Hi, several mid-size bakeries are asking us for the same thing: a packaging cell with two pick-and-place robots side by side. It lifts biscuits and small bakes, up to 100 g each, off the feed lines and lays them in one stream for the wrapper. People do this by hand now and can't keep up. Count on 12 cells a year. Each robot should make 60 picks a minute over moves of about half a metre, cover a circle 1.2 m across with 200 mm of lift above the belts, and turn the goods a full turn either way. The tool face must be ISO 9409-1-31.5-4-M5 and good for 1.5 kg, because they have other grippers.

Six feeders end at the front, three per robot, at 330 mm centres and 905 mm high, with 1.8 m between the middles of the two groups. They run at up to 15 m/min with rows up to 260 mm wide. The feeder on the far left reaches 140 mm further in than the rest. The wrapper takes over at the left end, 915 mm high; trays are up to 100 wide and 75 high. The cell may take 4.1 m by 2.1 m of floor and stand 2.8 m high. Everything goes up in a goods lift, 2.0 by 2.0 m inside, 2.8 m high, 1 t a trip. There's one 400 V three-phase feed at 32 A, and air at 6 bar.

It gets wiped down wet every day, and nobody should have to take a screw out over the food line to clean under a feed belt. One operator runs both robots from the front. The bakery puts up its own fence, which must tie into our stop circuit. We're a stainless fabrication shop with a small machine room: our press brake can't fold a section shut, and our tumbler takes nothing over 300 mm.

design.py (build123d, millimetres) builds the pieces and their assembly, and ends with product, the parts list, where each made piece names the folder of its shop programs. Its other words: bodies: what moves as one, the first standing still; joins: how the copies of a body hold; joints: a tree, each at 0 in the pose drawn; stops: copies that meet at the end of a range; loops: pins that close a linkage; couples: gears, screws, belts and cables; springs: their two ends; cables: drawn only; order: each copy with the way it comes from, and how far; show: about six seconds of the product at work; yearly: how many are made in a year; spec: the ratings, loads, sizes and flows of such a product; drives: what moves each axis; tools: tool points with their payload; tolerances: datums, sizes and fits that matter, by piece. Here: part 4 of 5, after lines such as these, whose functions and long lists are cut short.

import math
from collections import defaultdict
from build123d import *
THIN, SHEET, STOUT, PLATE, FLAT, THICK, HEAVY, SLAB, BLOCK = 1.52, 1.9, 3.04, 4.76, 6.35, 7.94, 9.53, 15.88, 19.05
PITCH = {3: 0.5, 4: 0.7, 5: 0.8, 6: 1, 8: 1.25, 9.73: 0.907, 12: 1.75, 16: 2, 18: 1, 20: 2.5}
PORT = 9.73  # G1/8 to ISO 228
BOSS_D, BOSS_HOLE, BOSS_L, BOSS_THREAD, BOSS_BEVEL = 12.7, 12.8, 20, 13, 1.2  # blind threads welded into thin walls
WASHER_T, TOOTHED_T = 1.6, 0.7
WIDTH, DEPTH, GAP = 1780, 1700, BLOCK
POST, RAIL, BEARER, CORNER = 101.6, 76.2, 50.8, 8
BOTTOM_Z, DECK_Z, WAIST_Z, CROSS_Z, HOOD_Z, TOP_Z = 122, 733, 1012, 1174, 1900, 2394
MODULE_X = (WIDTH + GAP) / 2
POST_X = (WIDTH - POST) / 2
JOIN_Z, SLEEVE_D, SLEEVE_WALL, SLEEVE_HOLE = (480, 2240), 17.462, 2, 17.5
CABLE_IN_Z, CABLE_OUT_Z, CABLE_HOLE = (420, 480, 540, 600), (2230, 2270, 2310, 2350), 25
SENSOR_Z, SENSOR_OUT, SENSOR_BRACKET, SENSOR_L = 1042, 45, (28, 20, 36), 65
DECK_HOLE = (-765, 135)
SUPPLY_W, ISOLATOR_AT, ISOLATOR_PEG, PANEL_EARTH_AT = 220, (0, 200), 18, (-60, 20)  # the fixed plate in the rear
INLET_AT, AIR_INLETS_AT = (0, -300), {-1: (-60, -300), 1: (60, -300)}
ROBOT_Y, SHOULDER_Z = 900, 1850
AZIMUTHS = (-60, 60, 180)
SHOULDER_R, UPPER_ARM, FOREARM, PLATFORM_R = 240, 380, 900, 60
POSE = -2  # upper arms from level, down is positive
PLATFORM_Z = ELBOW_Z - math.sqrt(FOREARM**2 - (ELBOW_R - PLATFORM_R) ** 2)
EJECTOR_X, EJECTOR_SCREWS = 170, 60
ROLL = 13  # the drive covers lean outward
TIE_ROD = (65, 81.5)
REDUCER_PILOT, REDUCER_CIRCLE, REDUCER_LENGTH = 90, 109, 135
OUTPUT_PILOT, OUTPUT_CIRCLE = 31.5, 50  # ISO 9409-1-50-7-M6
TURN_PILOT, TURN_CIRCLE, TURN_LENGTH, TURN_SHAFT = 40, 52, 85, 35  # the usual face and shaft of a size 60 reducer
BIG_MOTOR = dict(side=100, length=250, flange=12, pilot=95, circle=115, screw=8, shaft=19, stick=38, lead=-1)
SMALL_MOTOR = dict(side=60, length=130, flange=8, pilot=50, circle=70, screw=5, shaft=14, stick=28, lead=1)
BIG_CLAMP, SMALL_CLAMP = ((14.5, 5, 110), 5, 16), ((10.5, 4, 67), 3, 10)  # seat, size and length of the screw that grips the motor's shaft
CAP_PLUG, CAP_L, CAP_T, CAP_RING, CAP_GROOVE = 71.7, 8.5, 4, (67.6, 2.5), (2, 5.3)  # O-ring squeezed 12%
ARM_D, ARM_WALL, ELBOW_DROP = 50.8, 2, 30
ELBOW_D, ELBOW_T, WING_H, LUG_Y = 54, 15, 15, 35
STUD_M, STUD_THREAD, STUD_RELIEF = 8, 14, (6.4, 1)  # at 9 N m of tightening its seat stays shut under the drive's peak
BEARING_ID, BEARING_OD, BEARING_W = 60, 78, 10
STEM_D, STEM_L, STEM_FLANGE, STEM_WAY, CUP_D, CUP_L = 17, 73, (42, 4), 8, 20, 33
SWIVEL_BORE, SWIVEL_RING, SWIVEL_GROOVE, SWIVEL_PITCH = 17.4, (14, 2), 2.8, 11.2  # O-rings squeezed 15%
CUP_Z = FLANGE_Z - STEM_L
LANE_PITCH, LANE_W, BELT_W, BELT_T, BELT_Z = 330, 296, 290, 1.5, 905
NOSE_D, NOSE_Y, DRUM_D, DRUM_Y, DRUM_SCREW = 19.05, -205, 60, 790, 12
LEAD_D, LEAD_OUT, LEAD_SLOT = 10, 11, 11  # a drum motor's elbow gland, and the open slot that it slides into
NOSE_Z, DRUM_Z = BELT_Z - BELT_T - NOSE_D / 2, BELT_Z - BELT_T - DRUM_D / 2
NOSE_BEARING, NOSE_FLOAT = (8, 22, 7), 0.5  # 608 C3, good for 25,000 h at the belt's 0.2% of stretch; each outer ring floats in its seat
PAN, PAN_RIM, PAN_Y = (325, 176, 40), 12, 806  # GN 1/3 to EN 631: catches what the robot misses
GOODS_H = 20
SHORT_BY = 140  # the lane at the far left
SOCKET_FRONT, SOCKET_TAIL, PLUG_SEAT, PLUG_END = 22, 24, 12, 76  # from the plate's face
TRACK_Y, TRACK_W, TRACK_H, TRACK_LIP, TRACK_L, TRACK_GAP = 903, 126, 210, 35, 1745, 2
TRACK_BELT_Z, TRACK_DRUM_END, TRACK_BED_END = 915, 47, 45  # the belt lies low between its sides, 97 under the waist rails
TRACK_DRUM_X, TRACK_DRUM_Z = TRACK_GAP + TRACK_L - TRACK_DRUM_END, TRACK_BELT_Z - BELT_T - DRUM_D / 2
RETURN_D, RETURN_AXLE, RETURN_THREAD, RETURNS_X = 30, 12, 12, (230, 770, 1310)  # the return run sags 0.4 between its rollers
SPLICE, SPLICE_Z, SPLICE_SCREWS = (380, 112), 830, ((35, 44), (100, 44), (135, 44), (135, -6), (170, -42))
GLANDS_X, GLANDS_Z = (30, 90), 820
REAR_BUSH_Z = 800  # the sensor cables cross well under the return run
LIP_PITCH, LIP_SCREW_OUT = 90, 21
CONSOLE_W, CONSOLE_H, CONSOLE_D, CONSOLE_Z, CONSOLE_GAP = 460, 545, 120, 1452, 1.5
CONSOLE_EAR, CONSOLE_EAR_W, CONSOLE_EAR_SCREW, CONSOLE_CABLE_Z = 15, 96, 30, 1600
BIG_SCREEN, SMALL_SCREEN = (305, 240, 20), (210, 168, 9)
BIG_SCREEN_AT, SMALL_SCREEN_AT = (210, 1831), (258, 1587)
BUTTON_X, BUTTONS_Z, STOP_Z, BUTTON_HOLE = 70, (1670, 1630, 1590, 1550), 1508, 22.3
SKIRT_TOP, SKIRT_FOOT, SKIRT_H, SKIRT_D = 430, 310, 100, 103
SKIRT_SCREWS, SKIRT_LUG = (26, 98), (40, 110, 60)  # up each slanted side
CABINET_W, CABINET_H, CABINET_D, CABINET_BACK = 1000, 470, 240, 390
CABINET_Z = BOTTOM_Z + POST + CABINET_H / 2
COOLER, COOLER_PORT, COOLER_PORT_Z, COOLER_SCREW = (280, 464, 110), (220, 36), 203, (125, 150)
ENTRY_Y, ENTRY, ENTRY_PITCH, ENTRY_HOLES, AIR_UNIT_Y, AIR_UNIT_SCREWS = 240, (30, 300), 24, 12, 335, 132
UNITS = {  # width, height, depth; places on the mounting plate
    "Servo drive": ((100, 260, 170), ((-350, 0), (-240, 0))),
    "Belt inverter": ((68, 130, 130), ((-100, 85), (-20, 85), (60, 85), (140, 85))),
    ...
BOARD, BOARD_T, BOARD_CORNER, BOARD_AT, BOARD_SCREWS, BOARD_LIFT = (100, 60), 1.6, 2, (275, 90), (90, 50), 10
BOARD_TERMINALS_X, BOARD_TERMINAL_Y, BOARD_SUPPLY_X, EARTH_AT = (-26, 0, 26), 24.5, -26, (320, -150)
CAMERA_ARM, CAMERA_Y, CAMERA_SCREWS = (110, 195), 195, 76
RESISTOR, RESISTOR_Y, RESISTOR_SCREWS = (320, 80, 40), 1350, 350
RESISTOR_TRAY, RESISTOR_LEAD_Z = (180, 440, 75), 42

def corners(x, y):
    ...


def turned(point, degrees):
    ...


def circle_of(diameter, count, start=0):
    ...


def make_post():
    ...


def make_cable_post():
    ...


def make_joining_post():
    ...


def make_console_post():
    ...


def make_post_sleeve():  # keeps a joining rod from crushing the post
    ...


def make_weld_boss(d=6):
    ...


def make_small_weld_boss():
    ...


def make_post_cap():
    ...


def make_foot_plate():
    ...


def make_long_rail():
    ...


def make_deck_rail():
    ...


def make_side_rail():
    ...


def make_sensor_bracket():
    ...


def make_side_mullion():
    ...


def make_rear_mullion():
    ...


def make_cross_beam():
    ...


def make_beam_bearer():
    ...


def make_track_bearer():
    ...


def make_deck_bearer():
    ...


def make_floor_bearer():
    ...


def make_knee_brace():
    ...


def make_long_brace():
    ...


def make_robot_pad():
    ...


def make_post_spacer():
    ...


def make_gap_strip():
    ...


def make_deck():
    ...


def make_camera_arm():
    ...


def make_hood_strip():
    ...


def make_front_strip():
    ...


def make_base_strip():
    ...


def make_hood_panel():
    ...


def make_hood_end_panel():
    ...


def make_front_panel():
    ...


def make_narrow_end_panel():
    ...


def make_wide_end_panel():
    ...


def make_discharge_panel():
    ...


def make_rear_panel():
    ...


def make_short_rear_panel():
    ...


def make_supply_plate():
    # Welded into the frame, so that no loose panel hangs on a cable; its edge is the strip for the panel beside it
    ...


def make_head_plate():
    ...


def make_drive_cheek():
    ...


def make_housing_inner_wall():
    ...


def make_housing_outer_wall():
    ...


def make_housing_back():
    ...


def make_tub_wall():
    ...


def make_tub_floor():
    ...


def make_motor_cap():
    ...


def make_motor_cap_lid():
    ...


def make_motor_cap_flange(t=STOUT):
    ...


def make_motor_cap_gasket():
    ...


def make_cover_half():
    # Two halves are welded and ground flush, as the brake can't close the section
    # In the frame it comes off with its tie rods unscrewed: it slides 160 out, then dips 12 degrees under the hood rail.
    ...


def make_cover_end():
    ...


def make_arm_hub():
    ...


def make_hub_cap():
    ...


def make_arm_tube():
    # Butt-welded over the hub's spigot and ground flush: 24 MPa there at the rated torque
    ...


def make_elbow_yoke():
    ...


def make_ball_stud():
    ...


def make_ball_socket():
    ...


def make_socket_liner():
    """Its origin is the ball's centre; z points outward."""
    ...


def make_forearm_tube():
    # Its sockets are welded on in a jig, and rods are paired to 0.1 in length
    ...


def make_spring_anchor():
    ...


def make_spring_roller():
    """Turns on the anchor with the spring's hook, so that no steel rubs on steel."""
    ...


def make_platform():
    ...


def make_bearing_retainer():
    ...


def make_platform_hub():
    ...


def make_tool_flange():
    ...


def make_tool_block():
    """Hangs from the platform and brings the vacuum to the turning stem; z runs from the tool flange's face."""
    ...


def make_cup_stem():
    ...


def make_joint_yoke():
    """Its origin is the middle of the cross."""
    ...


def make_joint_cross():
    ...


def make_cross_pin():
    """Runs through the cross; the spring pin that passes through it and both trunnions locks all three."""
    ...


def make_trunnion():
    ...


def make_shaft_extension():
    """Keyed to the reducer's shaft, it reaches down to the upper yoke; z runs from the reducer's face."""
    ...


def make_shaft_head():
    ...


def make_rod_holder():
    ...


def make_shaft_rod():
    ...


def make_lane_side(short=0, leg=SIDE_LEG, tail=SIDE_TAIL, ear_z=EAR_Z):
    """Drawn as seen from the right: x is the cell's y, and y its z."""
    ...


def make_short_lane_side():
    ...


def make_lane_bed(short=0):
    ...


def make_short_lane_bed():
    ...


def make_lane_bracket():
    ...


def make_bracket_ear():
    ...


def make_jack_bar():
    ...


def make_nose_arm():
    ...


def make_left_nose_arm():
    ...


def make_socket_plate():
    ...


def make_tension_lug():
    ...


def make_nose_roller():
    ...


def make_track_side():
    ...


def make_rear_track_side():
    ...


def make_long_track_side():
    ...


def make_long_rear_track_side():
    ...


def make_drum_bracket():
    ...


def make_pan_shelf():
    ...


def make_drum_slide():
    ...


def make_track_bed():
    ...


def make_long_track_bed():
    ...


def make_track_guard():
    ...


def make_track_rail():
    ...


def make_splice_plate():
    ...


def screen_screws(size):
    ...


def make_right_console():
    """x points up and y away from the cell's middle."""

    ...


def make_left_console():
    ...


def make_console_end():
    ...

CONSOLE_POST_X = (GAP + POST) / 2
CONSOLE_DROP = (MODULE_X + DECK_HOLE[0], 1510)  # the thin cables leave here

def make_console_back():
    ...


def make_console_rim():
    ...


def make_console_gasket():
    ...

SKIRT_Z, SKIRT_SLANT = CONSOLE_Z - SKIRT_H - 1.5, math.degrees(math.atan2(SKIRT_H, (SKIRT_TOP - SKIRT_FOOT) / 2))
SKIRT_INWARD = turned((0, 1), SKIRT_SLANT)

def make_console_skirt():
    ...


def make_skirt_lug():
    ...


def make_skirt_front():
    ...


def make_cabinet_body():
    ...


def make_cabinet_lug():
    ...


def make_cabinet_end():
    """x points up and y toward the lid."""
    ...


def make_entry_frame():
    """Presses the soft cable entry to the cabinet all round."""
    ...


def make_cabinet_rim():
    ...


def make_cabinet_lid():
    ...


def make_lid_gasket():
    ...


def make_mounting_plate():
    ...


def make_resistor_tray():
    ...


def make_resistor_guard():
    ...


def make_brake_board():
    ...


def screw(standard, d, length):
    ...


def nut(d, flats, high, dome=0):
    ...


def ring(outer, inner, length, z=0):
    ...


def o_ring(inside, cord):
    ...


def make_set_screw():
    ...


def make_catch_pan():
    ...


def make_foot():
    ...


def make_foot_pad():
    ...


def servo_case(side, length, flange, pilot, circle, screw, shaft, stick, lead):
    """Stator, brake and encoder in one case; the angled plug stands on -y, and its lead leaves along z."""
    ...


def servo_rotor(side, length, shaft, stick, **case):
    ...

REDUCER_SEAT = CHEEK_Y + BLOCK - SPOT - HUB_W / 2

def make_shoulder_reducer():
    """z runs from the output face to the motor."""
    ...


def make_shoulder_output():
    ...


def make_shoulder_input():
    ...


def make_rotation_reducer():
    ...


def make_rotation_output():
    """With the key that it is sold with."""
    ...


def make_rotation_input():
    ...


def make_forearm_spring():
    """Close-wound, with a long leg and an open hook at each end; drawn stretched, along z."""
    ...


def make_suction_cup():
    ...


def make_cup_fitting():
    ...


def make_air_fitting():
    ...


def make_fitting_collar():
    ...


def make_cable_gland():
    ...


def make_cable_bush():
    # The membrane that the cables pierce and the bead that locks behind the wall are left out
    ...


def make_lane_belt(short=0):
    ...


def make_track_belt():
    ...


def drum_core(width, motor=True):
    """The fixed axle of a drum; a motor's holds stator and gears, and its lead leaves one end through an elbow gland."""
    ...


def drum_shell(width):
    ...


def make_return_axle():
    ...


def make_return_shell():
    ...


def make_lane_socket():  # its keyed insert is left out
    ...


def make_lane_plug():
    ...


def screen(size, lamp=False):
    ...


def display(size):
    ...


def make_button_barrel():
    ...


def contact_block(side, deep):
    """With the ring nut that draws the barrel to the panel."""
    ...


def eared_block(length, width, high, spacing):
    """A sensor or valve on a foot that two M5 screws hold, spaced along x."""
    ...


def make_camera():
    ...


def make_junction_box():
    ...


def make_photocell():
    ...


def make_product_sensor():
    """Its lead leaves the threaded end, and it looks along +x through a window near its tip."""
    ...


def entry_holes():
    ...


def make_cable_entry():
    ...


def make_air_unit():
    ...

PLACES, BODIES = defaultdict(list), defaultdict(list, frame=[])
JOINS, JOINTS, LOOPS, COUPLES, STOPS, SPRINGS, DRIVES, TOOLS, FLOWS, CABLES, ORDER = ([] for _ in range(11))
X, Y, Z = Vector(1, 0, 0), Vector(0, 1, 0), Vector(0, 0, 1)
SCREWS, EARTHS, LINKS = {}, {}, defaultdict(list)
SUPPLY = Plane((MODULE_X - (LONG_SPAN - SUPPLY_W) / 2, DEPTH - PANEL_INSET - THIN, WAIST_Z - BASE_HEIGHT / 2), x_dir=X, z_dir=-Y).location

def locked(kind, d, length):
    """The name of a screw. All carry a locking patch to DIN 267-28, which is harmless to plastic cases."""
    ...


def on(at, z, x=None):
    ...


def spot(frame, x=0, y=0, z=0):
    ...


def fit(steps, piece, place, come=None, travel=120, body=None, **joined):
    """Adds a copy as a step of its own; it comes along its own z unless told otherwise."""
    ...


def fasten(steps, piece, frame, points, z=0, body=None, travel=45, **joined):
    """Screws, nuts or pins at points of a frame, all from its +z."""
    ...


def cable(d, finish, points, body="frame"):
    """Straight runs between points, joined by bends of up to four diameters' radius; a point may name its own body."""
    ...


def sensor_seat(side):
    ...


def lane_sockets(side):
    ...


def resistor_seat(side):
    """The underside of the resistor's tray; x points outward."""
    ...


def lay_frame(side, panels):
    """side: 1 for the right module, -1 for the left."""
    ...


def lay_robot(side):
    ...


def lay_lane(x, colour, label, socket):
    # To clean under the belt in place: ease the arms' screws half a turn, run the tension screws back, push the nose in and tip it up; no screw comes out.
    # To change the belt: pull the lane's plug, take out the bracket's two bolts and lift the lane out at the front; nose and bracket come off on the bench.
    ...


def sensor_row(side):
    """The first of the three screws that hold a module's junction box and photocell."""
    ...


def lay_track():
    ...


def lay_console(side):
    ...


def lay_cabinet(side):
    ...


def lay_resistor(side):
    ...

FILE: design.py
def lay_cables(side, leads, ejector, face):
    """Everything runs to the module's cabinet; x is measured from the module's middle, outward."""
    # Ties, ducts and ring lugs are left out, and a bundle of cores is one cable
    middle, entries = side * MODULE_X, {-1: entry_holes(), 1: entry_holes()}

    def at(x, y, z):
        return (middle + side * x, y, z)

    def plug(piece, n, end, shift, duct):
        """From a duct above (end 1) or below (end -1) a unit into its row of plugs."""
        (_, high, deep), places = UNITS[piece]
        x, y = places[n]
        return [spot(face, x + shift, duct, deep - 6), spot(face, x + shift, y + end * (high / 2 - 4), deep - 6)]

    def enter(end, target, lane=700):
        """Along the floor's side and through the next free membrane of the outer (1) or inner (-1) entry plate."""
        z = CABINET_Z + entries[end].pop(0 if target[0][2] < CABINET_Z else -1)[0]
        inside = [at(end * (CABINET_W / 2 - 34), ENTRY_Y, z), at(end * (CABINET_W / 2 - 40), target[0][1], target[0][2])]
        return [at(end * lane, ENTRY_Y, z), *(inside if abs(target[0][2] - z) > 30 else inside[:1]), *target]

    def down_the_post(k, start, shift, target):
        """Over the robot's beams, down the outer rear post and forward to the cabinet."""
        x, deep, top, foot = POST_X + shift, DEPTH - POST + 38 + 13 * k, CABLE_OUT_Z[k], CABLE_IN_Z[-1 - k]
        rest = enter(1, target, 720 - 14 * k - 12 * (shift + 4))
        return [*start, (*start[-1][:2], top), at(x, DEPTH - 320, top), at(x, deep, top), at(x, deep, foot), at(x, DEPTH - 320, foot), (rest[0][0], 700, rest[0][2]), *rest]

    def from_behind(start, end, target, lane):
        rest = enter(end, target, lane)
        return [*start, (*start[-1][:2], rest[0][2]), (rest[0][0], 460, rest[0][2]), *rest]

    for k, lead in enumerate(leads):
        cable(11, "#e07820 rubber", down_the_post(k, lead, -4, plug("Servo drive", k // 2, -1, 40 * (k % 2) - 32, -180 - 13 * k)))
    cable(6, "black rubber", down_the_post(0, [at(0, CAMERA_Y, HOOD_Z + POST + FLAT + 80)], 6, plug("Motion controller", 0, -1, -70, -175)))
    cable(5, "black rubber", down_the_post(1, [spot(ejector, -10, 0, 60)], 6, plug("Motion controller", 0, -1, -55, -183)))
    valve = on(at(CABINET_W / 2, AIR_UNIT_Y, CABINET_Z), X * side, Z)
    hose = down_the_post(3, [spot(ejector, 10, 0, 60)], 6, plug("Safety relay", 0, -1, 0, -191))
    cable(6, "#2a6fc0 plastic", [*hose[:6], spot(valve, 40, -side * 300, 30), spot(valve, 40, -side * 25, 30)])
    cable(5, "black rubber", [spot(valve, 20, 0, 60), spot(valve, 20, 0, 100), at(600, ENTRY_Y + 40, hose[-5][2]), *hose[-5:]])

    air, pole = AIR_INLETS_AT[side], (ISOLATOR_AT[0] + 14 * side, ISOLATOR_AT[1])
    cable(8, "#2a6fc0 plastic", [spot(SUPPLY, *air, -45), spot(SUPPLY, *air, 400), spot(valve, -40, -side * 300, 30), spot(valve, -40, -side * 25, 30)])
    cable(11, "grey rubber", from_behind([spot(SUPPLY, *pole, FLAT + 68), spot(SUPPLY, *pole, 300)], side, plug("Main breaker", 0, -1, 12, -195), 660))

    for k, socket in enumerate(lane_sockets(side)):
        x = (k - 1) * LANE_PITCH - LANE_W / 2 - LEAD_OUT
        cable(6, "black rubber", [at(x, DRUM_Y, DRUM_Z - 14), at(x, DRUM_Y, DRUM_Z - 45), at(x, PAN_Y - PAN[1] / 2, DRUM_Z - 45), at(x, *spot(socket)[1:]), spot(socket, z=PLUG_END)])
        cable(6, "black rubber", from_behind([spot(socket, z=-SOCKET_TAIL), spot(socket, z=-SOCKET_TAIL - 40)], -1, plug("Belt inverter", k, 1, 12, 195 + 8 * k), 580 + 12 * k))
    if side > 0:
        gland = [(TRACK_DRUM_X - x, TRACK_Y + (TRACK_W - LANE_W) / 2 - LEAD_OUT, TRACK_DRUM_Z) for x in (14, 45)]
        cable(6, "black rubber", from_behind(gland, 1, plug("Belt inverter", 3, 1, 12, 219), 640))
        cable(12, "grey rubber", [spot(SUPPLY, *INLET_AT, -45), spot(SUPPLY, *INLET_AT, 55), spot(SUPPLY, ISOLATOR_AT[0], ISOLATOR_AT[1] - 30, 55)])
        cable(4, "#8cb820 rubber", [spot(EARTHS["supply"], 5), spot(EARTHS["supply"], 50), spot(SUPPLY, ISOLATOR_AT[0] - 20, ISOLATOR_AT[1] - 30, 30)])

    for d, y, target, lane in ((8, 3, plug("Servo drive", 1, 1, 34, 175), 627), (4, -5, plug("Main contactor", 0, -1, 0, -158), 615)):
        lead = [spot(resistor_seat(side), x, y, RESISTOR_LEAD_Z - 3) for x in (RESISTOR[0] / 2, RESISTOR_TRAY[1] / 2 + 50)]
        cable(d, "white rubber", from_behind(lead, 1, target, lane))  # silicone

    row, behind = sensor_row(side), TRACK_Y + TRACK_W + 200
    cable(4, "black rubber", [spot(row, 2 * LIP_PITCH, 15, 30), spot(row, 2 * LIP_PITCH, 60, 30), spot(row, LIP_PITCH, 60, 30), spot(row, LIP_PITCH, 25, 30)])
    seat, rear_of_track = sensor_seat(side), TRACK_W / 2 + LIP_SCREW_OUT + 60
    cable(4, "black rubber", [spot(seat, SENSOR_OUT - 12), spot(seat, 12), spot(seat, 12, rear_of_track), spot(row, 20, 60, 55), spot(row, 20, 25, 30)])
    gland = side * GLANDS_X[1]
    through = [(gland + side * 110, behind, REAR_BUSH_Z), (gland, behind - 80, REAR_BUSH_Z), (gland, TRACK_Y + 70, REAR_BUSH_Z), (gland, TRACK_Y + 20, GLANDS_Z), (gland, TRACK_Y - 80, GLANDS_Z), (gland + side * 70, TRACK_Y - 110, GLANDS_Z)]
    box = [spot(row, LIP_PITCH / 2, 25, 15), spot(row, LIP_PITCH / 2, 50, 15), (spot(row, LIP_PITCH / 2)[0], behind - 80, SPLICE_Z + 70)]
    cable(8, "grey rubber", from_behind(box + through, -1, plug("Motion controller", 0, -1, -20, -199), 620))

    screen_y, button_y = 50 - CONSOLE_D, 50 + SHEET - CONSOLE_D
    for shift, target, end in ((-5, plug("Safety relay", 0, -1, -12, -207), (BUTTON_X, button_y, BUTTONS_Z[2])), (5, plug("Control supply", 0, -1, -15, -215), (SMALL_SCREEN_AT[0] - 60, screen_y, CONSOLE_CABLE_Z))):
        x, rest = side * (CONSOLE_POST_X + shift), enter(-1, target, 660 + 2 * shift)
        inside = [(side * end[0], *end[1:])] + [(side * end[0], -32, end[2]), (x, -32, CONSOLE_CABLE_Z)] * (shift > 0) + [(x, -25, CONSOLE_CABLE_Z)] * (shift < 0)
        cable(8, "grey rubber", [*inside, (x, POST / 2, CONSOLE_CABLE_Z), (x, POST / 2, CABLE_IN_Z[-1]), (x, ENTRY_Y - 60, CABLE_IN_Z[-1]), *rest])
    for high, low in zip(BUTTONS_Z, (*BUTTONS_Z[1:], STOP_Z)):
        for x in (BUTTON_X - 11, BUTTON_X + 11):
            cable(3, "#2050b0 rubber", [(side * x, y, z) for y, z in ((button_y, high - 8), (button_y + 16, high - 8), (button_y + 16, low + 8), (button_y, low + 8))])
    cable(4, "#2050b0 rubber", [(side * (SMALL_SCREEN_AT[0] + 40), y, z) for y, z in ((screen_y, SMALL_SCREEN_AT[1]), (-45, SMALL_SCREEN_AT[1]), (-45, BIG_SCREEN_AT[1]), (screen_y, BIG_SCREEN_AT[1]))])
    for shift, d, finish, (x, z) in ((-2.5, 5, "white rubber", BIG_SCREEN_AT), (3, 4, "dark grey rubber", SMALL_SCREEN_AT)):
        hole, rest = side * (CONSOLE_DROP[0] + shift), enter(-1, plug("Motion controller", 0, -1, 20 + 3 * shift, -167 - shift), 690 + 3 * shift)
        cable(d, finish, [(side * x, screen_y, z), (side * x, -40, z), (hole, -40, CONSOLE_DROP[1]), (hole, POST + 15, CONSOLE_DROP[1]),
                          *((hole - side * 70, POST + 15, z) for z in (CONSOLE_Z - 30, CROSS_Z + 90)), (hole, DECK_HOLE[1], CROSS_Z - 20), (hole, DECK_HOLE[1], DECK_Z - 40), *rest])
    LINKS["yellow rubber"].append(enter(-1, plug("Safety relay", 0, -1, 12, -223), 640))
    LINKS["#20a060 rubber"].append(enter(-1, plug("Motion controller", 0, -1, 50, -191), 625))

    def wire(d, finish, end, duct, one, other):
        cable(d, finish, plug(*one[:2], end, one[2], duct)[::-1] + plug(*other[:2], end, other[2], duct))

    wire(8, "black rubber", 1, 120, ("Main breaker", 0, 12), ("Mains filter", 0, 0))
    wire(8, "black rubber", -1, -185, ("Mains filter", 0, -15), ("Main contactor", 0, 12))
    wire(6, "black rubber", -1, -200, ("Mains filter", 0, 15), ("Control supply", 0, 15))
    wire(8, "black rubber", -1, -170, ("Main contactor", 0, -12), ("Servo drive", 1, 34))
    wire(8, "black rubber", 1, 175, ("Servo drive", 1, -30), ("Servo drive", 0, -30))
    wire(4, "#2050b0 rubber", 1, 155, ("Servo drive", 1, -10), ("Servo drive", 0, 30))
    wire(4, "#2050b0 rubber", -1, -160, ("Motion controller", 0, -84), ("Servo drive", 1, 22))
    wire(4, "#2050b0 rubber", 1, -12, ("Motion controller", 0, 70), ("Control supply", 0, -15))
    wire(4, "#2050b0 rubber", 1, -12, ("Control supply", 0, 5), ("Safety relay", 0, -10))
    wire(4, "#2050b0 rubber", 1, -20, ("Safety relay", 0, 10), ("Main contactor", 0, 10))
    for k in range(2):
        wire(4, "yellow rubber", -1, 6 * k - 183, ("Safety relay", 0, 9 - 5 * k), ("Servo drive", k, 17))
    wire(4, "#2050b0 rubber", -1, -166, ("Safety relay", 0, -6), ("Motion controller", 0, 70))
    cable(4, "#2050b0 rubber", [spot(face, 90, -COOLER_PORT_Z, -FLAT - BOSS_L - 30), *plug("Control supply", 0, -1, -20, -COOLER_PORT_Z)])
    last = 2 + (side > 0)
    cable(6, "black rubber", plug("Main contactor", 0, 1, -12, -2)[::-1] + plug("Belt inverter", last, -1, 15, -2))
    for k in range(last + 1):
        cable(4, "yellow rubber", plug("Safety relay", 0, 1, 4 * k - 15, 5 * k - 26)[::-1] + plug("Belt inverter", k, -1, 0, 5 * k - 26))
    for k in range(last):
        wire(6, "black rubber", -1, -2, ("Belt inverter", k, 15), ("Belt inverter", k + 1, -15))
        wire(4, "#2050b0 rubber", -1, -14, ("Belt inverter", k, 5), ("Belt inverter", k + 1, -5))
    cable(4, "#2050b0 rubber", plug("Motion controller", 0, 1, -40, -12)[::-1] + plug("Belt inverter", 0, -1, -22, -12))
    board = face * Pos(*BOARD_AT, BOARD_LIFT + 6)
    for k, x in enumerate(BOARD_TERMINALS_X):
        cable(4, "#2050b0 rubber", [spot(board, x, BOARD_TERMINAL_Y), spot(board, x, 185 + 6 * k - BOARD_AT[1]), *plug("Servo drive", k // 2, 1, 16 * (k % 2), 185 + 6 * k)])
    for shift, source in ((-3.75, plug("Control supply", 0, 1, 20, 8)), (3.75, plug("Main contactor", 0, 1, 18, 8))):
        cable(4, "#2050b0 rubber", [spot(board, BOARD_SUPPLY_X + shift, -BOARD_TERMINAL_Y), spot(board, BOARD_SUPPLY_X + shift, 8 - BOARD_AT[1]), *source])
    wire(4, "#2050b0 rubber", 1, -26, ("Safety relay", 0, 2), ("Main contactor", 0, 2))
    wire(4, "yellow rubber", 1, -30, ("Safety relay", 0, 14), ("Main contactor", 0, -19))
    if side > 0:  # the terminals' upper row is left free for the fence
        cable(4, "yellow rubber", plug("Safety relay", 0, 1, 6, -34)[::-1] + plug("Fence terminals", 0, -1, 0, -34))
    stud, box, lid, frame = (EARTHS[side, what] for what in ("plate", "cabinet", "lid", "frame"))
    cable(4, "#8cb820 rubber", [spot(stud, 5), spot(stud, 25, -10, 10), *plug("Mains filter", 0, -1, 0, -165)])
    cable(4, "#8cb820 rubber", [spot(stud, -5), spot(stud, -35, -10, 10), spot(box, -35), spot(box, -5)])
    cable(4, "#8cb820 rubber", [spot(lid, 5), spot(lid, 90, 0, 20), spot(box, 90, -60, 10), spot(box, 4, -4)])  # with slack to set the lid down
    way_in = enter(1, [spot(box, side * 60, 0, 5), spot(box, side * 5)], 590)
    cable(4, "#8cb820 rubber", [spot(frame, side * 5), spot(frame, side * 68), *way_in])


PANELS = []
for module in (-1, 1):
    lay_frame(module, PANELS)
for post_y in (POST / 2, DEPTH - POST / 2):
    for join_z in JOIN_Z:
        fit(ORDER, "Joining rod", on((130, post_y, join_z), X), travel=280)
        for module in (-1, 1):
            fit(ORDER, "Joining lock nut", on((module * (GAP / 2 + POST), post_y, join_z), X * module), travel=40)
ROBOTS = {module: lay_robot(module) for module in (-1, 1)}
CHASSIS_FACES = {module: lay_cabinet(module) for module in (-1, 1)}
for module in (-1, 1):
    lay_resistor(module)
lay_track()
for module, module_name in ((-1, "left"), (1, "right")):
    for number, belt_colour in enumerate(("Blue", "White", "White" if module > 0 else "Short white")):
        lay_lane(module * (MODULE_X + (number - 1) * LANE_PITCH), belt_colour, f"{module_name} lane {number + 1}", lane_sockets(module)[number])
    lay_console(module)
    camera_place = Pos(module * MODULE_X, CAMERA_Y, HOOD_Z + POST + FLAT)
    fit(ORDER, "Camera", camera_place)
    fasten(ORDER, locked("Button", 5, 10), camera_place, circle_of(CAMERA_SCREWS, 2), 3, travel=90)
    fit(ORDER, "Product sensor", sensor_seat(module) * on((SENSOR_OUT, 0, 0), X, -Z), travel=30)
    fit(ORDER, "Sensor nut", sensor_seat(module) * on((SENSOR_OUT - PLATE, 0, 0), -X), travel=15)
SKIRT = []
fit(SKIRT, "Skirt front", on((0, -SKIRT_D, SKIRT_Z), -Y, X), weld=[fit(SKIRT, "Console skirt", on((0, 0, SKIRT_Z), -Y, X))])
ORDER.extend([{"group": "skirt", "steps": SKIRT}, {"put": ["@skirt"], "from": [0, -1, 0], "travel": 140}])
for module in (-1, 1):
    slant = on((module * SKIRT_FOOT / 2, -SLAB / 2, SKIRT_Z), (-module * SKIRT_INWARD[0], 0, -SKIRT_INWARD[1]), (module * SKIRT_INWARD[1], 0, -SKIRT_INWARD[0]))
    fasten(ORDER, locked("Button", 5, 10), slant, [(distance, 0) for distance in SKIRT_SCREWS])
ORDER.extend(PANELS)
for module in (-1, 1):
    lay_cables(module, *ROBOTS[module], CHASSIS_FACES[module])
for link_finish, (left_end, right_end) in LINKS.items():
    cable(6, link_finish, [*left_end[::-1], *right_end])

STEEL, ALLOY, ACETAL = "stainless steel 304", "aluminium 6061-T6", "acetal (POM)"
BRUSHED, BRIGHT, BLASTED = "brushed stainless steel", "polished stainless steel", "stainless steel"


def made(material, finish, *names):
    return {name: {"folder": name.lower().replace(" ", "_"), "material": material, "finish": finish} for name in names}


def thread(male, d, start, end, pitch=None):
    return {"male": male, "d": d, "pitch": pitch or PITCH[d], "from": list(start), "to": list(end)}


def tapped(points, d, z0, z1):
    return [thread(False, d, (x, y, z0), (x, y, z1)) for x, y in points]


def bought(sold_as, material, finish, grams, threads=(), **more):
    return {"bought": sold_as, "material": material, "finish": finish, "grams": grams, "threads": list(threads), **more}


def clamp_thread(seat, d, length):
    return [thread(False, d, (seat[0], -0.5, seat[2]), (seat[0], seat[1] - length - 3, seat[2]))]


def drum_threads(width):
    return [t for s in (-1, 1) for t in tapped(circle_of(2 * DRUM_SCREW, 2), 5, s * width / 2, s * (width / 2 - 10))]


SHOULDER_MOTOR = "AC servo motor 100 mm flange, 400 V, 1.5 kW, 3.6 N m, 4000 rpm, with 9 N m brake and multi-turn absolute encoder"
SHOULDER_REDUCER = "planetary reducer size 90, 31:1, 130 N m, flange output on preloaded taper roller bearings, lip seal"
ROTATION_MOTOR = "AC servo motor 60 mm flange, 400 V, 0.4 kW, 1.3 N m, 3000 rpm, with multi-turn absolute encoder"
ROTATION_REDUCER = "planetary reducer size 60, 5:1, 40 N m, keyed shaft 14 x 35, lip seal"
DRUM_MOTOR = f"drum motor 60 x {LANE_W}, crowned, 400 V, 80 W, geared to 107 rpm, 5 N m, with encoder and elbow gland"
RING_BEARING = "sealed stainless four-point ball bearing, thin section, 60 x 78 x 10, 11 kN"
PUSH_BUTTON, STOP_BUTTON = "washdown push button with chrome bezel, 22 mm, 24 V, 1 NO + 1 NC", "washdown emergency stop button with chrome bezel, 22 mm, 40 mm head, 2 NC"
VISION, OPERATOR = "touch panel PC 12 inch, 24 V 40 W", "touch screen 7.5 inch, 24 V 15 W"
FOOT, ISOLATOR, CUP = "levelling foot M20 x 140, stainless base 100, rubber pad, 2000 kg", "enclosed lockable isolator switch 32 A, 3-pole with earth terminal, 22 mm mount", "bellows suction cup 20 mm, 4.5 folds, silicone, G1/8 male, 11 N"
RETURN_ROLLER = f"conveyor roller {RETURN_D} x {TRACK_W} on sealed ball bearings, axle tapped M6"
FITTING = "food-grade push-in fitting G1/8 for 6 mm vacuum tube"
BARREL_THREAD, BLOCK_THREAD = [thread(True, 22, (0, 0, -1), (0, 0, -14), 1.5)], [thread(False, 22, (0, 0, 0), (0, 0, -14), 1.5)]

PIECES = {
    **made(STEEL, BRUSHED, "Post", "Cable post", "Joining post", "Console post", "Post sleeve", "Weld boss", "Small weld boss", "Post cap", "Foot plate", "Long rail", "Deck rail", "Side rail", "Sensor bracket", "Side mullion", "Rear mullion", "Cross beam", "Beam bearer",
           "Track bearer", "Deck bearer", "Floor bearer", "Knee brace", "Long brace", "Robot pad", "Post spacer", "Gap strip", "Deck", "Camera arm", "Skirt lug", "Hood strip", "Front strip", "Base strip", "Hood panel", "Hood end panel", "Front panel", "Rear panel",
           "Short rear panel", "Supply plate", "Bracket ear", "Rear track side", "Long track side", "Long rear track side", "Long track bed", "Drum bracket", "Pan shelf", "Entry frame",
           "Narrow end panel", "Wide end panel", "Discharge panel", "Lane side", "Short lane side", "Lane bed", "Short lane bed", "Lane bracket", "Jack bar", "Nose arm", "Tension lug", "Nose roller", "Track side", "Track bed", "Track guard", "Track rail",
           "Drum slide", "Splice plate", "Right console", "Left console", "Console end", "Console rim", "Console back", "Console skirt", "Skirt front", "Cabinet body", "Cabinet end", "Cabinet rim", "Cabinet lug", "Cabinet lid",
           "Left nose arm", "Socket plate", "Resistor tray", "Resistor guard"),
    **made(STEEL, BLASTED, "Head plate", "Drive cheek", "Housing inner wall", "Housing outer wall", "Housing back", "Tub wall", "Tub floor", "Cover half", "Cover end", "Bearing retainer", "Joint cross",
           "Motor cap", "Motor cap lid", "Motor cap flange", "Shaft extension"),
    **made(STEEL, BRIGHT, "Arm hub", "Arm tube", "Elbow yoke", "Ball stud", "Ball socket", "Forearm tube", "Spring anchor", "Shaft rod", "Cross pin", "Trunnion"),
    **made(ALLOY, "aluminium", "Platform", "Platform hub", "Tool flange", "Tool block", "Cup stem", "Shaft head"),
    **made(ACETAL, "#0b8577 plastic", "Socket liner", "Joint yoke"),
    **made(ACETAL, "#d8d8d4 plastic", "Rod holder", "Hub cap", "Spring roller"),
    **made("rubber EPDM", "black rubber", "Motor cap gasket"),  # drawn at its free thickness
    **made("mild steel S235", "zinc steel", "Mounting plate"),
    **made("foam", "black rubber", "Lid gasket", "Console gasket"),  # closed-cell EPDM, drawn at its free thickness and squeezed by a third
    **made("FR4", "green plastic", "Brake board"),
    **{name: {"bought": f"{standard} M{d}x{length}", "material": STEEL, "finish": BRIGHT} for name, (standard, d, length) in SCREWS.items()},
    **{name: {"bought": size, "material": STEEL, "finish": BRIGHT} for name, size in (
        ("Earth stud", "ISO4017 M6x12"), ("Foot nut", "ISO4035 M20"), ("Joining rod", "ROD M12x260"), ("Joining lock nut", "ISO7040 M12"), ("Washer", "ISO7089 M6"),
        ("Foot weld nut", "ISO4032 M20"), ("Weld nut M6", "ISO4032 M6"), ("Resistor screw", "ISO4017 M6x12"),
        ("Tie rod with thread lock", "ROD M6x330"), ("Dome nut with thread lock", "DIN1587 M6"), ("Dowel 8x30", "ISO2338 8x30"), ("Dowel 6x14", "ISO2338 6x14"),
        ("Roller washer", "ISO7089 M3"), ("Set screw with thread lock", "ISO4026 M5x6"))},
    **{f"Nose bearing {race} ring": {"bought": "BEARING 608", "material": "stainless steel 420", "finish": "ground steel"} for race in ("outer", "inner")},  # sealed
    "Cap ring": {"bought": "ORING {}x{}".format(*CAP_RING), "material": "rubber EPDM", "finish": "black rubber"},
    "Swivel ring": {"bought": "ORING {}x{}".format(*SWIVEL_RING), "material": "rubber FKM", "finish": "black rubber"},  # runs in food-grade grease
    "Catch pan": bought("gastronorm pan GN 1/3, 40 deep", STEEL, BRIGHT, 380),
    # Spring pins are sold a few tenths over size and drawn as they sit in their holes
    "Spring pin 3x20": bought("slotted spring pin ISO 8752 3 x 20, heavy duty, stainless", "stainless spring steel 301", BRIGHT, 0.8),
    "Spring pin 4x32": bought("slotted spring pin ISO 8752 4 x 32, heavy duty, stainless", "stainless spring steel 301", BRIGHT, 2),
    "Foot": bought(FOOT, STEEL, BRIGHT, 900, [thread(True, 20, (0, 0, 50), (0, 0, 170))]),
    "Foot pad": bought(FOOT, "rubber NBR", "black rubber", 45),
    "Shoulder motor": bought(SHOULDER_MOTOR, "aluminium", "black paint", 5600),
    "Shoulder rotor": bought(SHOULDER_MOTOR, "steel", "steel", 1900),
    "Shoulder reducer": bought(SHOULDER_REDUCER, "steel", "steel", 3600, tapped(circle_of(REDUCER_CIRCLE, 8, 22.5), 5, REDUCER_SEAT, REDUCER_SEAT + 8) + tapped(circle_of(BIG_MOTOR["circle"], 4, 45), 8, REDUCER_LENGTH, REDUCER_LENGTH - 18)),

    "Shoulder output": bought(SHOULDER_REDUCER, "steel", "steel", 1100, tapped(circle_of(OUTPUT_CIRCLE, 8)[1:], 6, 0, 12)),
    "Shoulder input": bought(SHOULDER_REDUCER, "steel", "steel", 300, clamp_thread(*BIG_CLAMP)),
    "Rotation motor": bought(ROTATION_MOTOR, "aluminium", "black paint", 1050),
    "Rotation rotor": bought(ROTATION_MOTOR, "steel", "steel", 350),
    "Rotation reducer": bought(ROTATION_REDUCER, "steel", "steel", 700, tapped(circle_of(TURN_CIRCLE, 4, 45), 5, 0, 10) + tapped(circle_of(SMALL_MOTOR["circle"], 4, 45), 5, TURN_LENGTH, TURN_LENGTH - 18)),
    "Rotation output": bought(ROTATION_REDUCER, STEEL, "steel", 220),
    "Rotation input": bought(ROTATION_REDUCER, "steel", "steel", 80, clamp_thread(*SMALL_CLAMP)),
    "Forearm spring": bought("extension spring 1.4 x 10 with long hooks, stainless, 24 turns, free length 98, 2.2 N/mm, 10 N initial tension", "stainless spring steel 301", BRIGHT, 10),
    "Bearing outer ring": bought(RING_BEARING, "stainless steel 420", "ground steel", 55),
    "Bearing inner ring": bought(RING_BEARING, "stainless steel 420", "ground steel", 48),
    "Suction cup": bought(CUP, "silicone", "#c01818 rubber", 3),
    "Cup fitting": bought(CUP, "aluminium", "black plastic", 4, [thread(True, PORT, (0, 0, 0), (0, 0, 6))]),
    "Air fitting": bought(FITTING, "brass", "nickel", 14, [thread(True, PORT, (0, 0, 0), (0, 0, -6))]),
    "Fitting collar": bought(FITTING, ACETAL, "#1f7fd6 plastic", 0.3),
    "Vacuum ejector": bought("vacuum ejector with 24 V 2 W valve and vacuum switch", "aluminium", "black plastic", 220),
    "Air unit": bought("filter regulator with 24 V 4 W dump valve and pressure switch, 6 bar", "aluminium", "grey paint", 650),
    "Cable gland": bought("cable gland M20 x 1.5, nickel-plated, IP68", "brass", "nickel", 35, [thread(True, 20, (0, 0, 0), (0, 0, -9), 1.5)]),
    "Gland nut": bought("gland lock nut M20 x 1.5", "brass", "nickel", 8, [thread(False, 20, (0, 0, 0), (0, 0, 4), 1.5)]),
    "Cable bush": bought("push-in membrane grommet for a 25 mm hole, IP67", "rubber EPDM", "black rubber", 2),
    "Toothed washer": bought("toothed lock washer DIN 6798 A for M6", STEEL, BRIGHT, 0.3),
    "Cable entry": bought("cable entry plate, 12 membranes, IP66", "TPE", "grey plastic", 110),
    "Blue belt": bought("endless food conveyor belt, polyurethane, blue, 290 x 1.5", "TPU", "#4f86d6 plastic", 1100, flexible=True),
    "White belt": bought("endless food conveyor belt, polyurethane, white, 290 x 1.5", "TPU", "white plastic", 1100, flexible=True),
    "Short white belt": bought("endless food conveyor belt, polyurethane, white, 290 x 1.5, short", "TPU", "white plastic", 950, flexible=True),
    "Track belt": bought("food conveyor belt, polyurethane, grey, 120 x 1.5", "TPU", "#9a9a96 plastic", 1500, flexible=True),
    "Lane drum axle": bought(DRUM_MOTOR, STEEL, BLASTED, 2400, drum_threads(LANE_W)),
    "Lane drum shell": bought(DRUM_MOTOR, STEEL, BLASTED, 1300),
    "Track drum axle": bought(DRUM_MOTOR, STEEL, BLASTED, 2400, drum_threads(LANE_W)),
    "Track drum shell": bought(DRUM_MOTOR, STEEL, BLASTED, 1300),
    "Track idler axle": bought("idler roller 60 x 126 on sealed ball bearings", STEEL, BLASTED, 600, drum_threads(TRACK_W)),
    "Track idler shell": bought("idler roller 60 x 126 on sealed ball bearings", STEEL, BLASTED, 650),
    "Return roller axle": bought(RETURN_ROLLER, STEEL, BLASTED, 130, [t for s in (-1, 1) for t in tapped([(0, 0)], 6, s * TRACK_W / 2, s * (TRACK_W / 2 - RETURN_THREAD))]),
    "Return roller shell": bought(RETURN_ROLLER, STEEL, BLASTED, 150),
    "Lane socket": bought("keyed bulkhead socket M23 with sealed rear gland, 3 + earth + 8 signal poles, 630 V 7 A, IP69K", STEEL, BRIGHT, 80, [thread(True, 20, (0, 0, 0), (0, 0, -11), 1.5), thread(True, 23, (0, 0, 8), (0, 0, SOCKET_FRONT), 1)]),
    "Lane plug": bought("keyed cable plug M23 with hand coupling ring, 3 + earth + 8 signal poles, 630 V 7 A, IP69K", STEEL, BRIGHT, 120, [thread(False, 23, (0, 0, PLUG_SEAT), (0, 0, SOCKET_FRONT), 1)]),
    "Junction box": bought("sensor junction box 24 V, IP67", "PBT-GF30", "black plastic", 260),
    "Photocell": bought("photocell sensor 24 V 1 W", "ABS", "#c9b820 plastic", 50),
    "Product sensor": bought("diffuse optical barrel sensor M18 x 1 with side window, range 200, 24 V 1 W", STEEL, BRIGHT, 110, [thread(True, 18, (0, 0, 0), (0, 0, -12))]),
    "Sensor nut": bought("barrel lock nut M18 x 1", STEEL, BRIGHT, 8, [thread(False, 18, (0, 0, 0), (0, 0, 4))]),
    "Camera": bought("vision camera with ring light, 24 V 12 W", "aluminium", "black paint", 450),
    "Vision screen": bought(VISION, "aluminium", "#4a6078 paint", 3200, tapped(screen_screws(BIG_SCREEN), 4, 0, 7.5)),
    "Vision display": bought(VISION, "PC", "#c4c6cc plastic", 250),
    "Operator screen": bought(OPERATOR, "PC-ABS", "#3f4d6b plastic", 1300, tapped(screen_screws(SMALL_SCREEN), 4, 0, 7.5)),
    "Operator display": bought(OPERATOR, "PC", "#b07f86 plastic", 90),
    "Button barrel": bought(PUSH_BUTTON, "zinc", "chrome", 30, BARREL_THREAD),
    "Button contacts": bought(PUSH_BUTTON, "PA6", "grey plastic", 30, BLOCK_THREAD),
    **{colour + " button": bought(PUSH_BUTTON, "PC", shade + " plastic", 3) for colour, shade in (("Black", "black"), ("Blue", "#1f6fc0"), ("Red", "#d04038"), ("Green", "#20b088"))},
    "Stop barrel": bought(STOP_BUTTON, "zinc", "chrome", 30, BARREL_THREAD),
    "Stop contacts": bought(STOP_BUTTON, "PA6", "grey plastic", 32, BLOCK_THREAD),
    "Emergency stop button": bought(STOP_BUTTON, "PA6", "#d8301c plastic", 14),
    "Isolator handle": bought(ISOLATOR, "PA6", "red plastic", 60, BARREL_THREAD),
    "Isolator switch": bought(ISOLATOR, "PA6", "grey plastic", 180, BLOCK_THREAD),
    "Servo drive": bought("double-axis servo drive 400 V, 2 x 6 A, 18 A peak, with safe torque off and brake outputs", "aluminium", "grey paint", 4200),
    "Braking resistor": bought("braking resistor 47 ohm 300 W in free air, anodised case, IP65, with thermal cut-out", "aluminium", "anodised aluminium", 1700),
    "Belt inverter": bought("frequency inverter 400 V, 0.37 kW, with safe torque off, encoder input and two fieldbus ports", "PC-ABS V0", "dark grey plastic", 900),
    "Motion controller": bought("motion controller 24 V 30 W with inputs, outputs and network switch", "PC-ABS V0", "grey plastic", 1400),
    "Control supply": bought("power supply 400 V to 24 V, 20 A, with fused input and four fused outputs", "aluminium", "aluminium", 1000),
    "Safety relay": bought("two-channel safety relay 24 V with four delayed contacts and a feedback loop", "PA6 V0", "yellow plastic", 300),
    "Main contactor": bought("contactor 400 V 25 A with two mirror contacts, coil 24 V", "PA6 V0", "grey plastic", 600),
    "Main breaker": bought("circuit breaker 400 V 16 A, 3-pole", "PA6 V0", "grey plastic", 380),
    "Cabinet cooler": bought("air-to-air heat exchanger with two fans, 24 V 25 W, 20 W/K, IP66", STEEL, BRUSHED, 7500, tapped(corners(*COOLER_SCREW), 5, 0, 10)),
    "Mains filter": bought("three-phase mains filter 400 V 16 A with terminals", "aluminium", "aluminium", 1300),
    "Fence terminals": bought("four-pole terminal block 24 V on a screwed foot, without bridges", "PA6 V0", "grey plastic", 60),
    "Board spacer": bought("hexagon standoff M3 x 10, male and female", "brass", "nickel", 2, [thread(True, 3, (0, 0, 0), (0, 0, -6)), thread(False, 3, (0, 0, BOARD_LIFT), (0, 0, 2))]),
}
PIECES["Ball stud"]["threads"] = [thread(True, STUD_M, (0, 0, -2), (0, 0, -STUD_THREAD))]
PIECES["Elbow yoke"]["threads"] = [thread(False, STUD_M, (s * LUG_Y, -ELBOW_DROP, ELBOW_T / 2), (s * (LUG_Y - STUD_THREAD - 1), -ELBOW_DROP, ELBOW_T / 2)) for s in (-1, 1)]
PIECES["Platform"]["threads"] = [thread(False, STUD_M, (*turned((PLATFORM_R, s * LUG_Y), a), 0), (*turned((PLATFORM_R, s * (LUG_Y - STUD_THREAD - 1)), a), 0)) for a in AZIMUTHS for s in (-1, 1)]
PIECES["Housing back"]["threads"] = tapped([turned(p, -ROLL) for p in corners(*TIE_ROD)], 6, 0, FLAT)
PIECES["Weld boss"]["threads"] = tapped([(0, 0)], 6, 0, -BOSS_THREAD)
PIECES["Small weld boss"]["threads"] = tapped([(0, 0)], 5, 0, -BOSS_THREAD)


def shoulder_angles(x, y, z):
    """The three shoulders' travel that moves the platform by x, y, z."""
    angles = []
    for azimuth in AZIMUTHS:
        r, t = turned((x, y), -azimuth)
        r, drop = r + PLATFORM_R - SHOULDER_R, -PLATFORM_Z - z
        reach = math.hypot(r, drop)
        angles.append(round(math.degrees(math.atan2(drop, r) - math.acos((UPPER_ARM**2 + reach**2 + t**2 - FOREARM**2) / (2 * UPPER_ARM * reach))) - POSE, 1))
    return angles


def pick_cycle():
    """Both robots pick from two lanes in turn and lay the goods on the track, while all belts run."""
    moves, track, lip = [], TRACK_Y + TRACK_W / 2 - ROBOT_Y, SHOULDER_Z + PLATFORM_Z + CUP_Z - CUP_L
    pick, lay = (belt_top + GOODS_H - lip for belt_top in (BELT_Z, TRACK_BELT_Z))
    for lane, turn in ((-LANE_PITCH, 180), (LANE_PITCH, -180)):
        moves += [(lane, -400, -20, 0), (lane, -380, pick, 0), (lane, -380, 0, 0), (0, track, 10, turn), (-30, track, lay, turn), (0, track, 10, turn)]
    show = []
    for k, (x, y, z, turn) in enumerate([*moves, (0, 0, 0, 0)]):
        move = {drive["joint"]: (-120 if "lane" in drive["joint"] else 120) * (k + 1) for drive in DRIVES if "lane" in drive["joint"] or drive["joint"] == "track"}
        for label, side in (("left", -1), ("right", 1)):
            move |= {f"{label} shoulder {n + 1}": angle for n, angle in enumerate(shoulder_angles(side * x, y, z))} | {f"{label} rotation": turn}
        show.append({"move": move, "seconds": 0.5})
    return show


def copies(piece, shape):
    return [place * shape for place in PLACES[piece]]


if __name__ == "__main__":
    assembly = Compound(children=[
        *copies("Post", make_post()),  # Post
        *copies("Cable post", make_cable_post()),  # Cable post
        *copies("Joining post", make_joining_post()),  # Joining post
        *copies("Console post", make_console_post()),  # Console post
        *copies("Post sleeve", make_post_sleeve()),  # Post sleeve
        *copies("Weld boss", make_weld_boss()),  # Weld boss
        *copies("Small weld boss", make_small_weld_boss()),  # Small weld boss
        *copies("Post cap", make_post_cap()),  # Post cap
        *copies("Foot plate", make_foot_plate()),  # Foot plate
        *copies("Long rail", make_long_rail()),  # Long rail
        *copies("Deck rail", make_deck_rail()),  # Deck rail
        *copies("Side rail", make_side_rail()),  # Side rail
        *copies("Sensor bracket", make_sensor_bracket()),  # Sensor bracket
        *copies("Side mullion", make_side_mullion()),  # Side mullion
        *copies("Rear mullion", make_rear_mullion()),  # Rear mullion
        *copies("Cross beam", make_cross_beam()),  # Cross beam
        *copies("Beam bearer", make_beam_bearer()),  # Beam bearer
        *copies("Track bearer", make_track_bearer()),  # Track bearer
        *copies("Deck bearer", make_deck_bearer()),  # Deck bearer
        *copies("Floor bearer", make_floor_bearer()),  # Floor bearer
        *copies("Knee brace", make_knee_brace()),  # Knee brace
        *copies("Long brace", make_long_brace()),  # Long brace
        *copies("Robot pad", make_robot_pad()),  # Robot pad
        *copies("Post spacer", make_post_spacer()),  # Post spacer
        *copies("Gap strip", make_gap_strip()),  # Gap strip
        *copies("Deck", make_deck()),  # Deck
        *copies("Camera arm", make_camera_arm()),  # Camera arm
        *copies("Skirt lug", make_skirt_lug()),  # Skirt lug
        *copies("Hood strip", make_hood_strip()),  # Hood strip
        *copies("Front strip", make_front_strip()),  # Front strip
        *copies("Base strip", make_base_strip()),  # Base strip
        *copies("Hood panel", make_hood_panel()),  # Hood panel
        *copies("Hood end panel", make_hood_end_panel()),  # Hood end panel
        *copies("Front panel", make_front_panel()),  # Front panel
        *copies("Rear panel", make_rear_panel()),  # Rear panel
        *copies("Short rear panel", make_short_rear_panel()),  # Short rear panel
        *copies("Supply plate", make_supply_plate()),  # Supply plate
        *copies("Narrow end panel", make_narrow_end_panel()),  # Narrow end panel
        *copies("Wide end panel", make_wide_end_panel()),  # Wide end panel
        *copies("Discharge panel", make_discharge_panel()),  # Discharge panel
        *copies("Lane side", make_lane_side()),  # Lane side
        *copies("Short lane side", make_short_lane_side()),  # Short lane side
        *copies("Lane bed", make_lane_bed()),  # Lane bed
        *copies("Short lane bed", make_short_lane_bed()),  # Short lane bed
        *copies("Lane bracket", make_lane_bracket()),  # Lane bracket
        *copies("Bracket ear", make_bracket_ear()),  # Bracket ear
        *copies("Jack bar", make_jack_bar()),  # Jack bar
        *copies("Nose arm", make_nose_arm()),  # Nose arm
        *copies("Left nose arm", make_left_nose_arm()),  # Left nose arm
        *copies("Socket plate", make_socket_plate()),  # Socket plate
        *copies("Tension lug", make_tension_lug()),  # Tension lug
        *copies("Nose roller", make_nose_roller()),  # Nose roller
        *copies("Track side", make_track_side()),  # Track side
        *copies("Rear track side", make_rear_track_side()),  # Rear track side
        *copies("Long track side", make_long_track_side()),  # Long track side
        *copies("Long rear track side", make_long_rear_track_side()),  # Long rear track side
        *copies("Track bed", make_track_bed()),  # Track bed
        *copies("Long track bed", make_long_track_bed()),  # Long track bed
        *copies("Drum bracket", make_drum_bracket()),  # Drum bracket
        *copies("Pan shelf", make_pan_shelf()),  # Pan shelf
        *copies("Track guard", make_track_guard()),  # Track guard
        *copies("Track rail", make_track_rail()),  # Track rail
        *copies("Drum slide", make_drum_slide()),  # Drum slide
        *copies("Splice plate", make_splice_plate()),  # Splice plate
        *copies("Right console", make_right_console()),  # Right console
        *copies("Left console", make_left_console()),  # Left console
        *copies("Console end", make_console_end()),  # Console end
        *copies("Console rim", make_console_rim()),  # Console rim
        *copies("Console back", make_console_back()),  # Console back
        *copies("Console skirt", make_console_skirt()),  # Console skirt
        *copies("Skirt front", make_skirt_front()),  # Skirt front
        *copies("Cabinet body", make_cabinet_body()),  # Cabinet body
        *copies("Cabinet end", make_cabinet_end()),  # Cabinet end
        *copies("Entry frame", make_entry_frame()),  # Entry frame
        *copies("Cabinet rim", make_cabinet_rim()),  # Cabinet rim
        *copies("Cabinet lug", make_cabinet_lug()),  # Cabinet lug
        *copies("Cabinet lid", make_cabinet_lid()),  # Cabinet lid
        *copies("Resistor tray", make_resistor_tray()),  # Resistor tray
        *copies("Resistor guard", make_resistor_guard()),  # Resistor guard
        *copies("Head plate", make_head_plate()),  # Head plate
        *copies("Drive cheek", make_drive_cheek()),  # Drive cheek
        *copies("Housing inner wall", make_housing_inner_wall()),  # Housing inner wall
        *copies("Housing outer wall", make_housing_outer_wall()),  # Housing outer wall
        *copies("Housing back", make_housing_back()),  # Housing back
        *copies("Tub wall", make_tub_wall()),  # Tub wall
        *copies("Tub floor", make_tub_floor()),  # Tub floor
        *copies("Motor cap", make_motor_cap()),  # Motor cap
        *copies("Motor cap lid", make_motor_cap_lid()),  # Motor cap lid
        *copies("Motor cap flange", make_motor_cap_flange()),  # Motor cap flange
        *copies("Motor cap gasket", make_motor_cap_gasket()),  # Motor cap gasket
        *copies("Cover half", make_cover_half()),  # Cover half
        *copies("Cover end", make_cover_end()),  # Cover end
        *copies("Bearing retainer", make_bearing_retainer()),  # Bearing retainer
        *copies("Joint cross", make_joint_cross()),  # Joint cross
        *copies("Cross pin", make_cross_pin()),  # Cross pin
        *copies("Trunnion", make_trunnion()),  # Trunnion
        *copies("Shaft extension", make_shaft_extension()),  # Shaft extension
        *copies("Arm hub", make_arm_hub()),  # Arm hub
        *copies("Arm tube", make_arm_tube()),  # Arm tube
        *copies("Elbow yoke", make_elbow_yoke()),  # Elbow yoke
        *copies("Ball stud", make_ball_stud()),  # Ball stud
        *copies("Ball socket", make_ball_socket()),  # Ball socket
        *copies("Forearm tube", make_forearm_tube()),  # Forearm tube
        *copies("Spring anchor", make_spring_anchor()),  # Spring anchor
        *copies("Spring roller", make_spring_roller()),  # Spring roller
        *copies("Shaft rod", make_shaft_rod()),  # Shaft rod
        *copies("Platform", make_platform()),  # Platform
        *copies("Platform hub", make_platform_hub()),  # Platform hub
        *copies("Tool flange", make_tool_flange()),  # Tool flange
        *copies("Tool block", make_tool_block()),  # Tool block
        *copies("Cup stem", make_cup_stem()),  # Cup stem
        *copies("Shaft head", make_shaft_head()),  # Shaft head
        *copies("Socket liner", make_socket_liner()),  # Socket liner
        *copies("Joint yoke", make_joint_yoke()),  # Joint yoke
        *copies("Rod holder", make_rod_holder()),  # Rod holder
        *copies("Hub cap", make_hub_cap()),  # Hub cap
        *copies("Mounting plate", make_mounting_plate()),  # Mounting plate
        *copies("Lid gasket", make_lid_gasket()),  # Lid gasket
        *copies("Console gasket", make_console_gasket()),  # Console gasket
        *copies("Brake board", make_brake_board()),  # Brake board
        *copies("Button screw M6x10 with nylon patch", screw("ISO7380", 6, 10)),  # Button screw M6x10 with nylon patch
        *copies("Cap screw M8x25 with nylon patch", screw("ISO4762", 8, 25)),  # Cap screw M8x25 with nylon patch
        *copies("Cap screw M5x16 with nylon patch", screw("ISO4762", 5, 16)),  # Cap screw M5x16 with nylon patch
        *copies("Cap screw M5x25 with nylon patch", screw("ISO4762", 5, 25)),  # Cap screw M5x25 with nylon patch
        *copies("Cap screw M6x16 with nylon patch", screw("ISO4762", 6, 16)),  # Cap screw M6x16 with nylon patch
        *copies("Cap screw M3x10 with nylon patch", screw("ISO4762", 3, 10)),  # Cap screw M3x10 with nylon patch
        *copies("Button screw M5x10 with nylon patch", screw("ISO7380", 5, 10)),  # Button screw M5x10 with nylon patch
        *copies("Cap screw M16x35 with nylon patch", screw("ISO4762", 16, 35)),  # Cap screw M16x35 with nylon patch
        *copies("Cap screw M4x16 with nylon patch", screw("ISO4762", 4, 16)),  # Cap screw M4x16 with nylon patch
        *copies("Cap screw M4x40 with nylon patch", screw("ISO4762", 4, 40)),  # Cap screw M4x40 with nylon patch
        *copies("Button screw M4x12 with nylon patch", screw("ISO7380", 4, 12)),  # Button screw M4x12 with nylon patch
        *copies("Hex screw M3x6 with nylon patch", screw("ISO4017", 3, 6)),  # Hex screw M3x6 with nylon patch
        *copies("Hex screw M5x16 with nylon patch", screw("ISO4017", 5, 16)),  # Hex screw M5x16 with nylon patch
        *copies("Cap screw M5x30 with nylon patch", screw("ISO4762", 5, 30)),  # Cap screw M5x30 with nylon patch
        *copies("Button screw M5x12 with nylon patch", screw("ISO7380", 5, 12)),  # Button screw M5x12 with nylon patch
        *copies("Hex screw M6x10 with nylon patch", screw("ISO4017", 6, 10)),  # Hex screw M6x10 with nylon patch
        *copies("Hex screw M6x16 with nylon patch", screw("ISO4017", 6, 16)),  # Hex screw M6x16 with nylon patch
        *copies("Cap screw M3x6 with nylon patch", screw("ISO4762", 3, 6)),  # Cap screw M3x6 with nylon patch
        *copies("Button screw M6x16 with nylon patch", screw("ISO7380", 6, 16)),  # Button screw M6x16 with nylon patch
        *copies("Button screw M5x16 with nylon patch", screw("ISO7380", 5, 16)),  # Button screw M5x16 with nylon patch
        *copies("Hex screw M6x25 with nylon patch", screw("ISO4017", 6, 25)),  # Hex screw M6x25 with nylon patch
        *copies("Button screw M4x8 with nylon patch", screw("ISO7380", 4, 8)),  # Button screw M4x8 with nylon patch
        *copies("Earth stud", screw("ISO4017", 6, 12)),  # Earth stud
        *copies("Resistor screw", screw("ISO4017", 6, 12)),  # Resistor screw
        *copies("Foot nut", nut(20, 30, 10)),  # Foot nut
        *copies("Joining rod", ring(12, 0, 260, -260)),  # Joining rod
        *copies("Joining lock nut", nut(12, 18, 14.4)),  # Joining lock nut
        *copies("Washer", ring(12, 6.4, WASHER_T)),  # Washer
        *copies("Foot weld nut", nut(20, 30, 18)),  # Foot weld nut
        *copies("Weld nut M6", nut(6, 10, 5.2)),  # Weld nut M6
        *copies("Tie rod with thread lock", ring(6, 0, 330, -330)),  # Tie rod with thread lock
        *copies("Dome nut with thread lock", nut(6, 10, 5, 12)),  # Dome nut with thread lock
        *copies("Dowel 6x14", ring(6, 0, 14)),  # Dowel 6x14
        *copies("Dowel 8x30", ring(8, 0, 30)),  # Dowel 8x30
        *copies("Roller washer", ring(7, 3.2, 0.5)),  # Roller washer
        *copies("Set screw with thread lock", make_set_screw()),  # Set screw with thread lock
        *copies("Catch pan", make_catch_pan()),  # Catch pan
        *copies("Nose bearing outer ring", ring(NOSE_BEARING[1], 12.56, NOSE_BEARING[2])),  # Nose bearing outer ring
        *copies("Nose bearing inner ring", ring(12.5, NOSE_BEARING[0], NOSE_BEARING[2])),  # Nose bearing inner ring
        *copies("Cap ring", o_ring(*CAP_RING)),  # Cap ring
        *copies("Swivel ring", o_ring(*SWIVEL_RING)),  # Swivel ring
        *copies("Spring pin 3x20", ring(3, 1.8, 20)),  # Spring pin 3x20
        *copies("Spring pin 4x32", ring(4, 2.4, 32)),  # Spring pin 4x32
        *copies("Foot", make_foot()),  # Foot
        *copies("Foot pad", make_foot_pad()),  # Foot pad
        *copies("Shoulder motor", servo_case(**BIG_MOTOR)),  # Shoulder motor
        *copies("Shoulder rotor", servo_rotor(**BIG_MOTOR)),  # Shoulder rotor
        *copies("Shoulder reducer", make_shoulder_reducer()),  # Shoulder reducer
        *copies("Shoulder output", make_shoulder_output()),  # Shoulder output
        *copies("Shoulder input", make_shoulder_input()),  # Shoulder input
        *copies("Rotation motor", servo_case(**SMALL_MOTOR)),  # Rotation motor
        *copies("Rotation rotor", servo_rotor(**SMALL_MOTOR)),  # Rotation rotor
        *copies("Rotation reducer", make_rotation_reducer()),  # Rotation reducer
        *copies("Rotation output", make_rotation_output()),  # Rotation output
        *copies("Rotation input", make_rotation_input()),  # Rotation input
        *copies("Forearm spring", make_forearm_spring()),  # Forearm spring
        *copies("Bearing outer ring", ring(BEARING_OD, 69.06, BEARING_W)),  # Bearing outer ring
        *copies("Bearing inner ring", ring(69, BEARING_ID, BEARING_W)),  # Bearing inner ring
        *copies("Suction cup", make_suction_cup()),  # Suction cup
        *copies("Cup fitting", make_cup_fitting()),  # Cup fitting
        *copies("Air fitting", make_air_fitting()),  # Air fitting
        *copies("Fitting collar", make_fitting_collar()),  # Fitting collar
        *copies("Vacuum ejector", eared_block(44, 40, 60, EJECTOR_SCREWS)),  # Vacuum ejector
        *copies("Air unit", make_air_unit()),  # Air unit
        *copies("Cable gland", make_cable_gland()),  # Cable gland
        *copies("Gland nut", nut(20, 24, 4)),  # Gland nut
        *copies("Cable bush", make_cable_bush()),  # Cable bush
        *copies("Toothed washer", ring(11, 6.4, TOOTHED_T)),  # Toothed washer
        *copies("Cable entry", make_cable_entry()),  # Cable entry
        *copies("Blue belt", make_lane_belt()),  # Blue belt
        *copies("White belt", make_lane_belt()),  # White belt
        *copies("Short white belt", make_lane_belt(SHORT_BY)),  # Short white belt
        *copies("Track belt", make_track_belt()),  # Track belt
        *copies("Lane drum axle", drum_core(LANE_W)),  # Lane drum axle
        *copies("Lane drum shell", drum_shell(LANE_W)),  # Lane drum shell
        *copies("Track drum axle", drum_core(LANE_W)),  # Track drum axle
        *copies("Track drum shell", drum_shell(LANE_W)),  # Track drum shell
        *copies("Track idler axle", drum_core(TRACK_W, motor=False)),  # Track idler axle
        *copies("Track idler shell", drum_shell(TRACK_W)),  # Track idler shell
        *copies("Return roller axle", make_return_axle()),  # Return roller axle
        *copies("Return roller shell", make_return_shell()),  # Return roller shell
        *copies("Lane socket", make_lane_socket()),  # Lane socket
        *copies("Lane plug", make_lane_plug()),  # Lane plug
        *copies("Junction box", make_junction_box()),  # Junction box
        *copies("Photocell", make_photocell()),  # Photocell
        *copies("Product sensor", make_product_sensor()),  # Product sensor
        *copies("Sensor nut", nut(18, 24, 4)),  # Sensor nut
        *copies("Camera", make_camera()),  # Camera
        *copies("Vision screen", screen(BIG_SCREEN)),  # Vision screen
        *copies("Vision display", display(BIG_SCREEN)),  # Vision display
        *copies("Operator screen", screen(SMALL_SCREEN, lamp=True)),  # Operator screen
        *copies("Operator display", display(SMALL_SCREEN)),  # Operator display
        *copies("Button barrel", make_button_barrel()),  # Button barrel
        *copies("Button contacts", contact_block(30, 42)),  # Button contacts
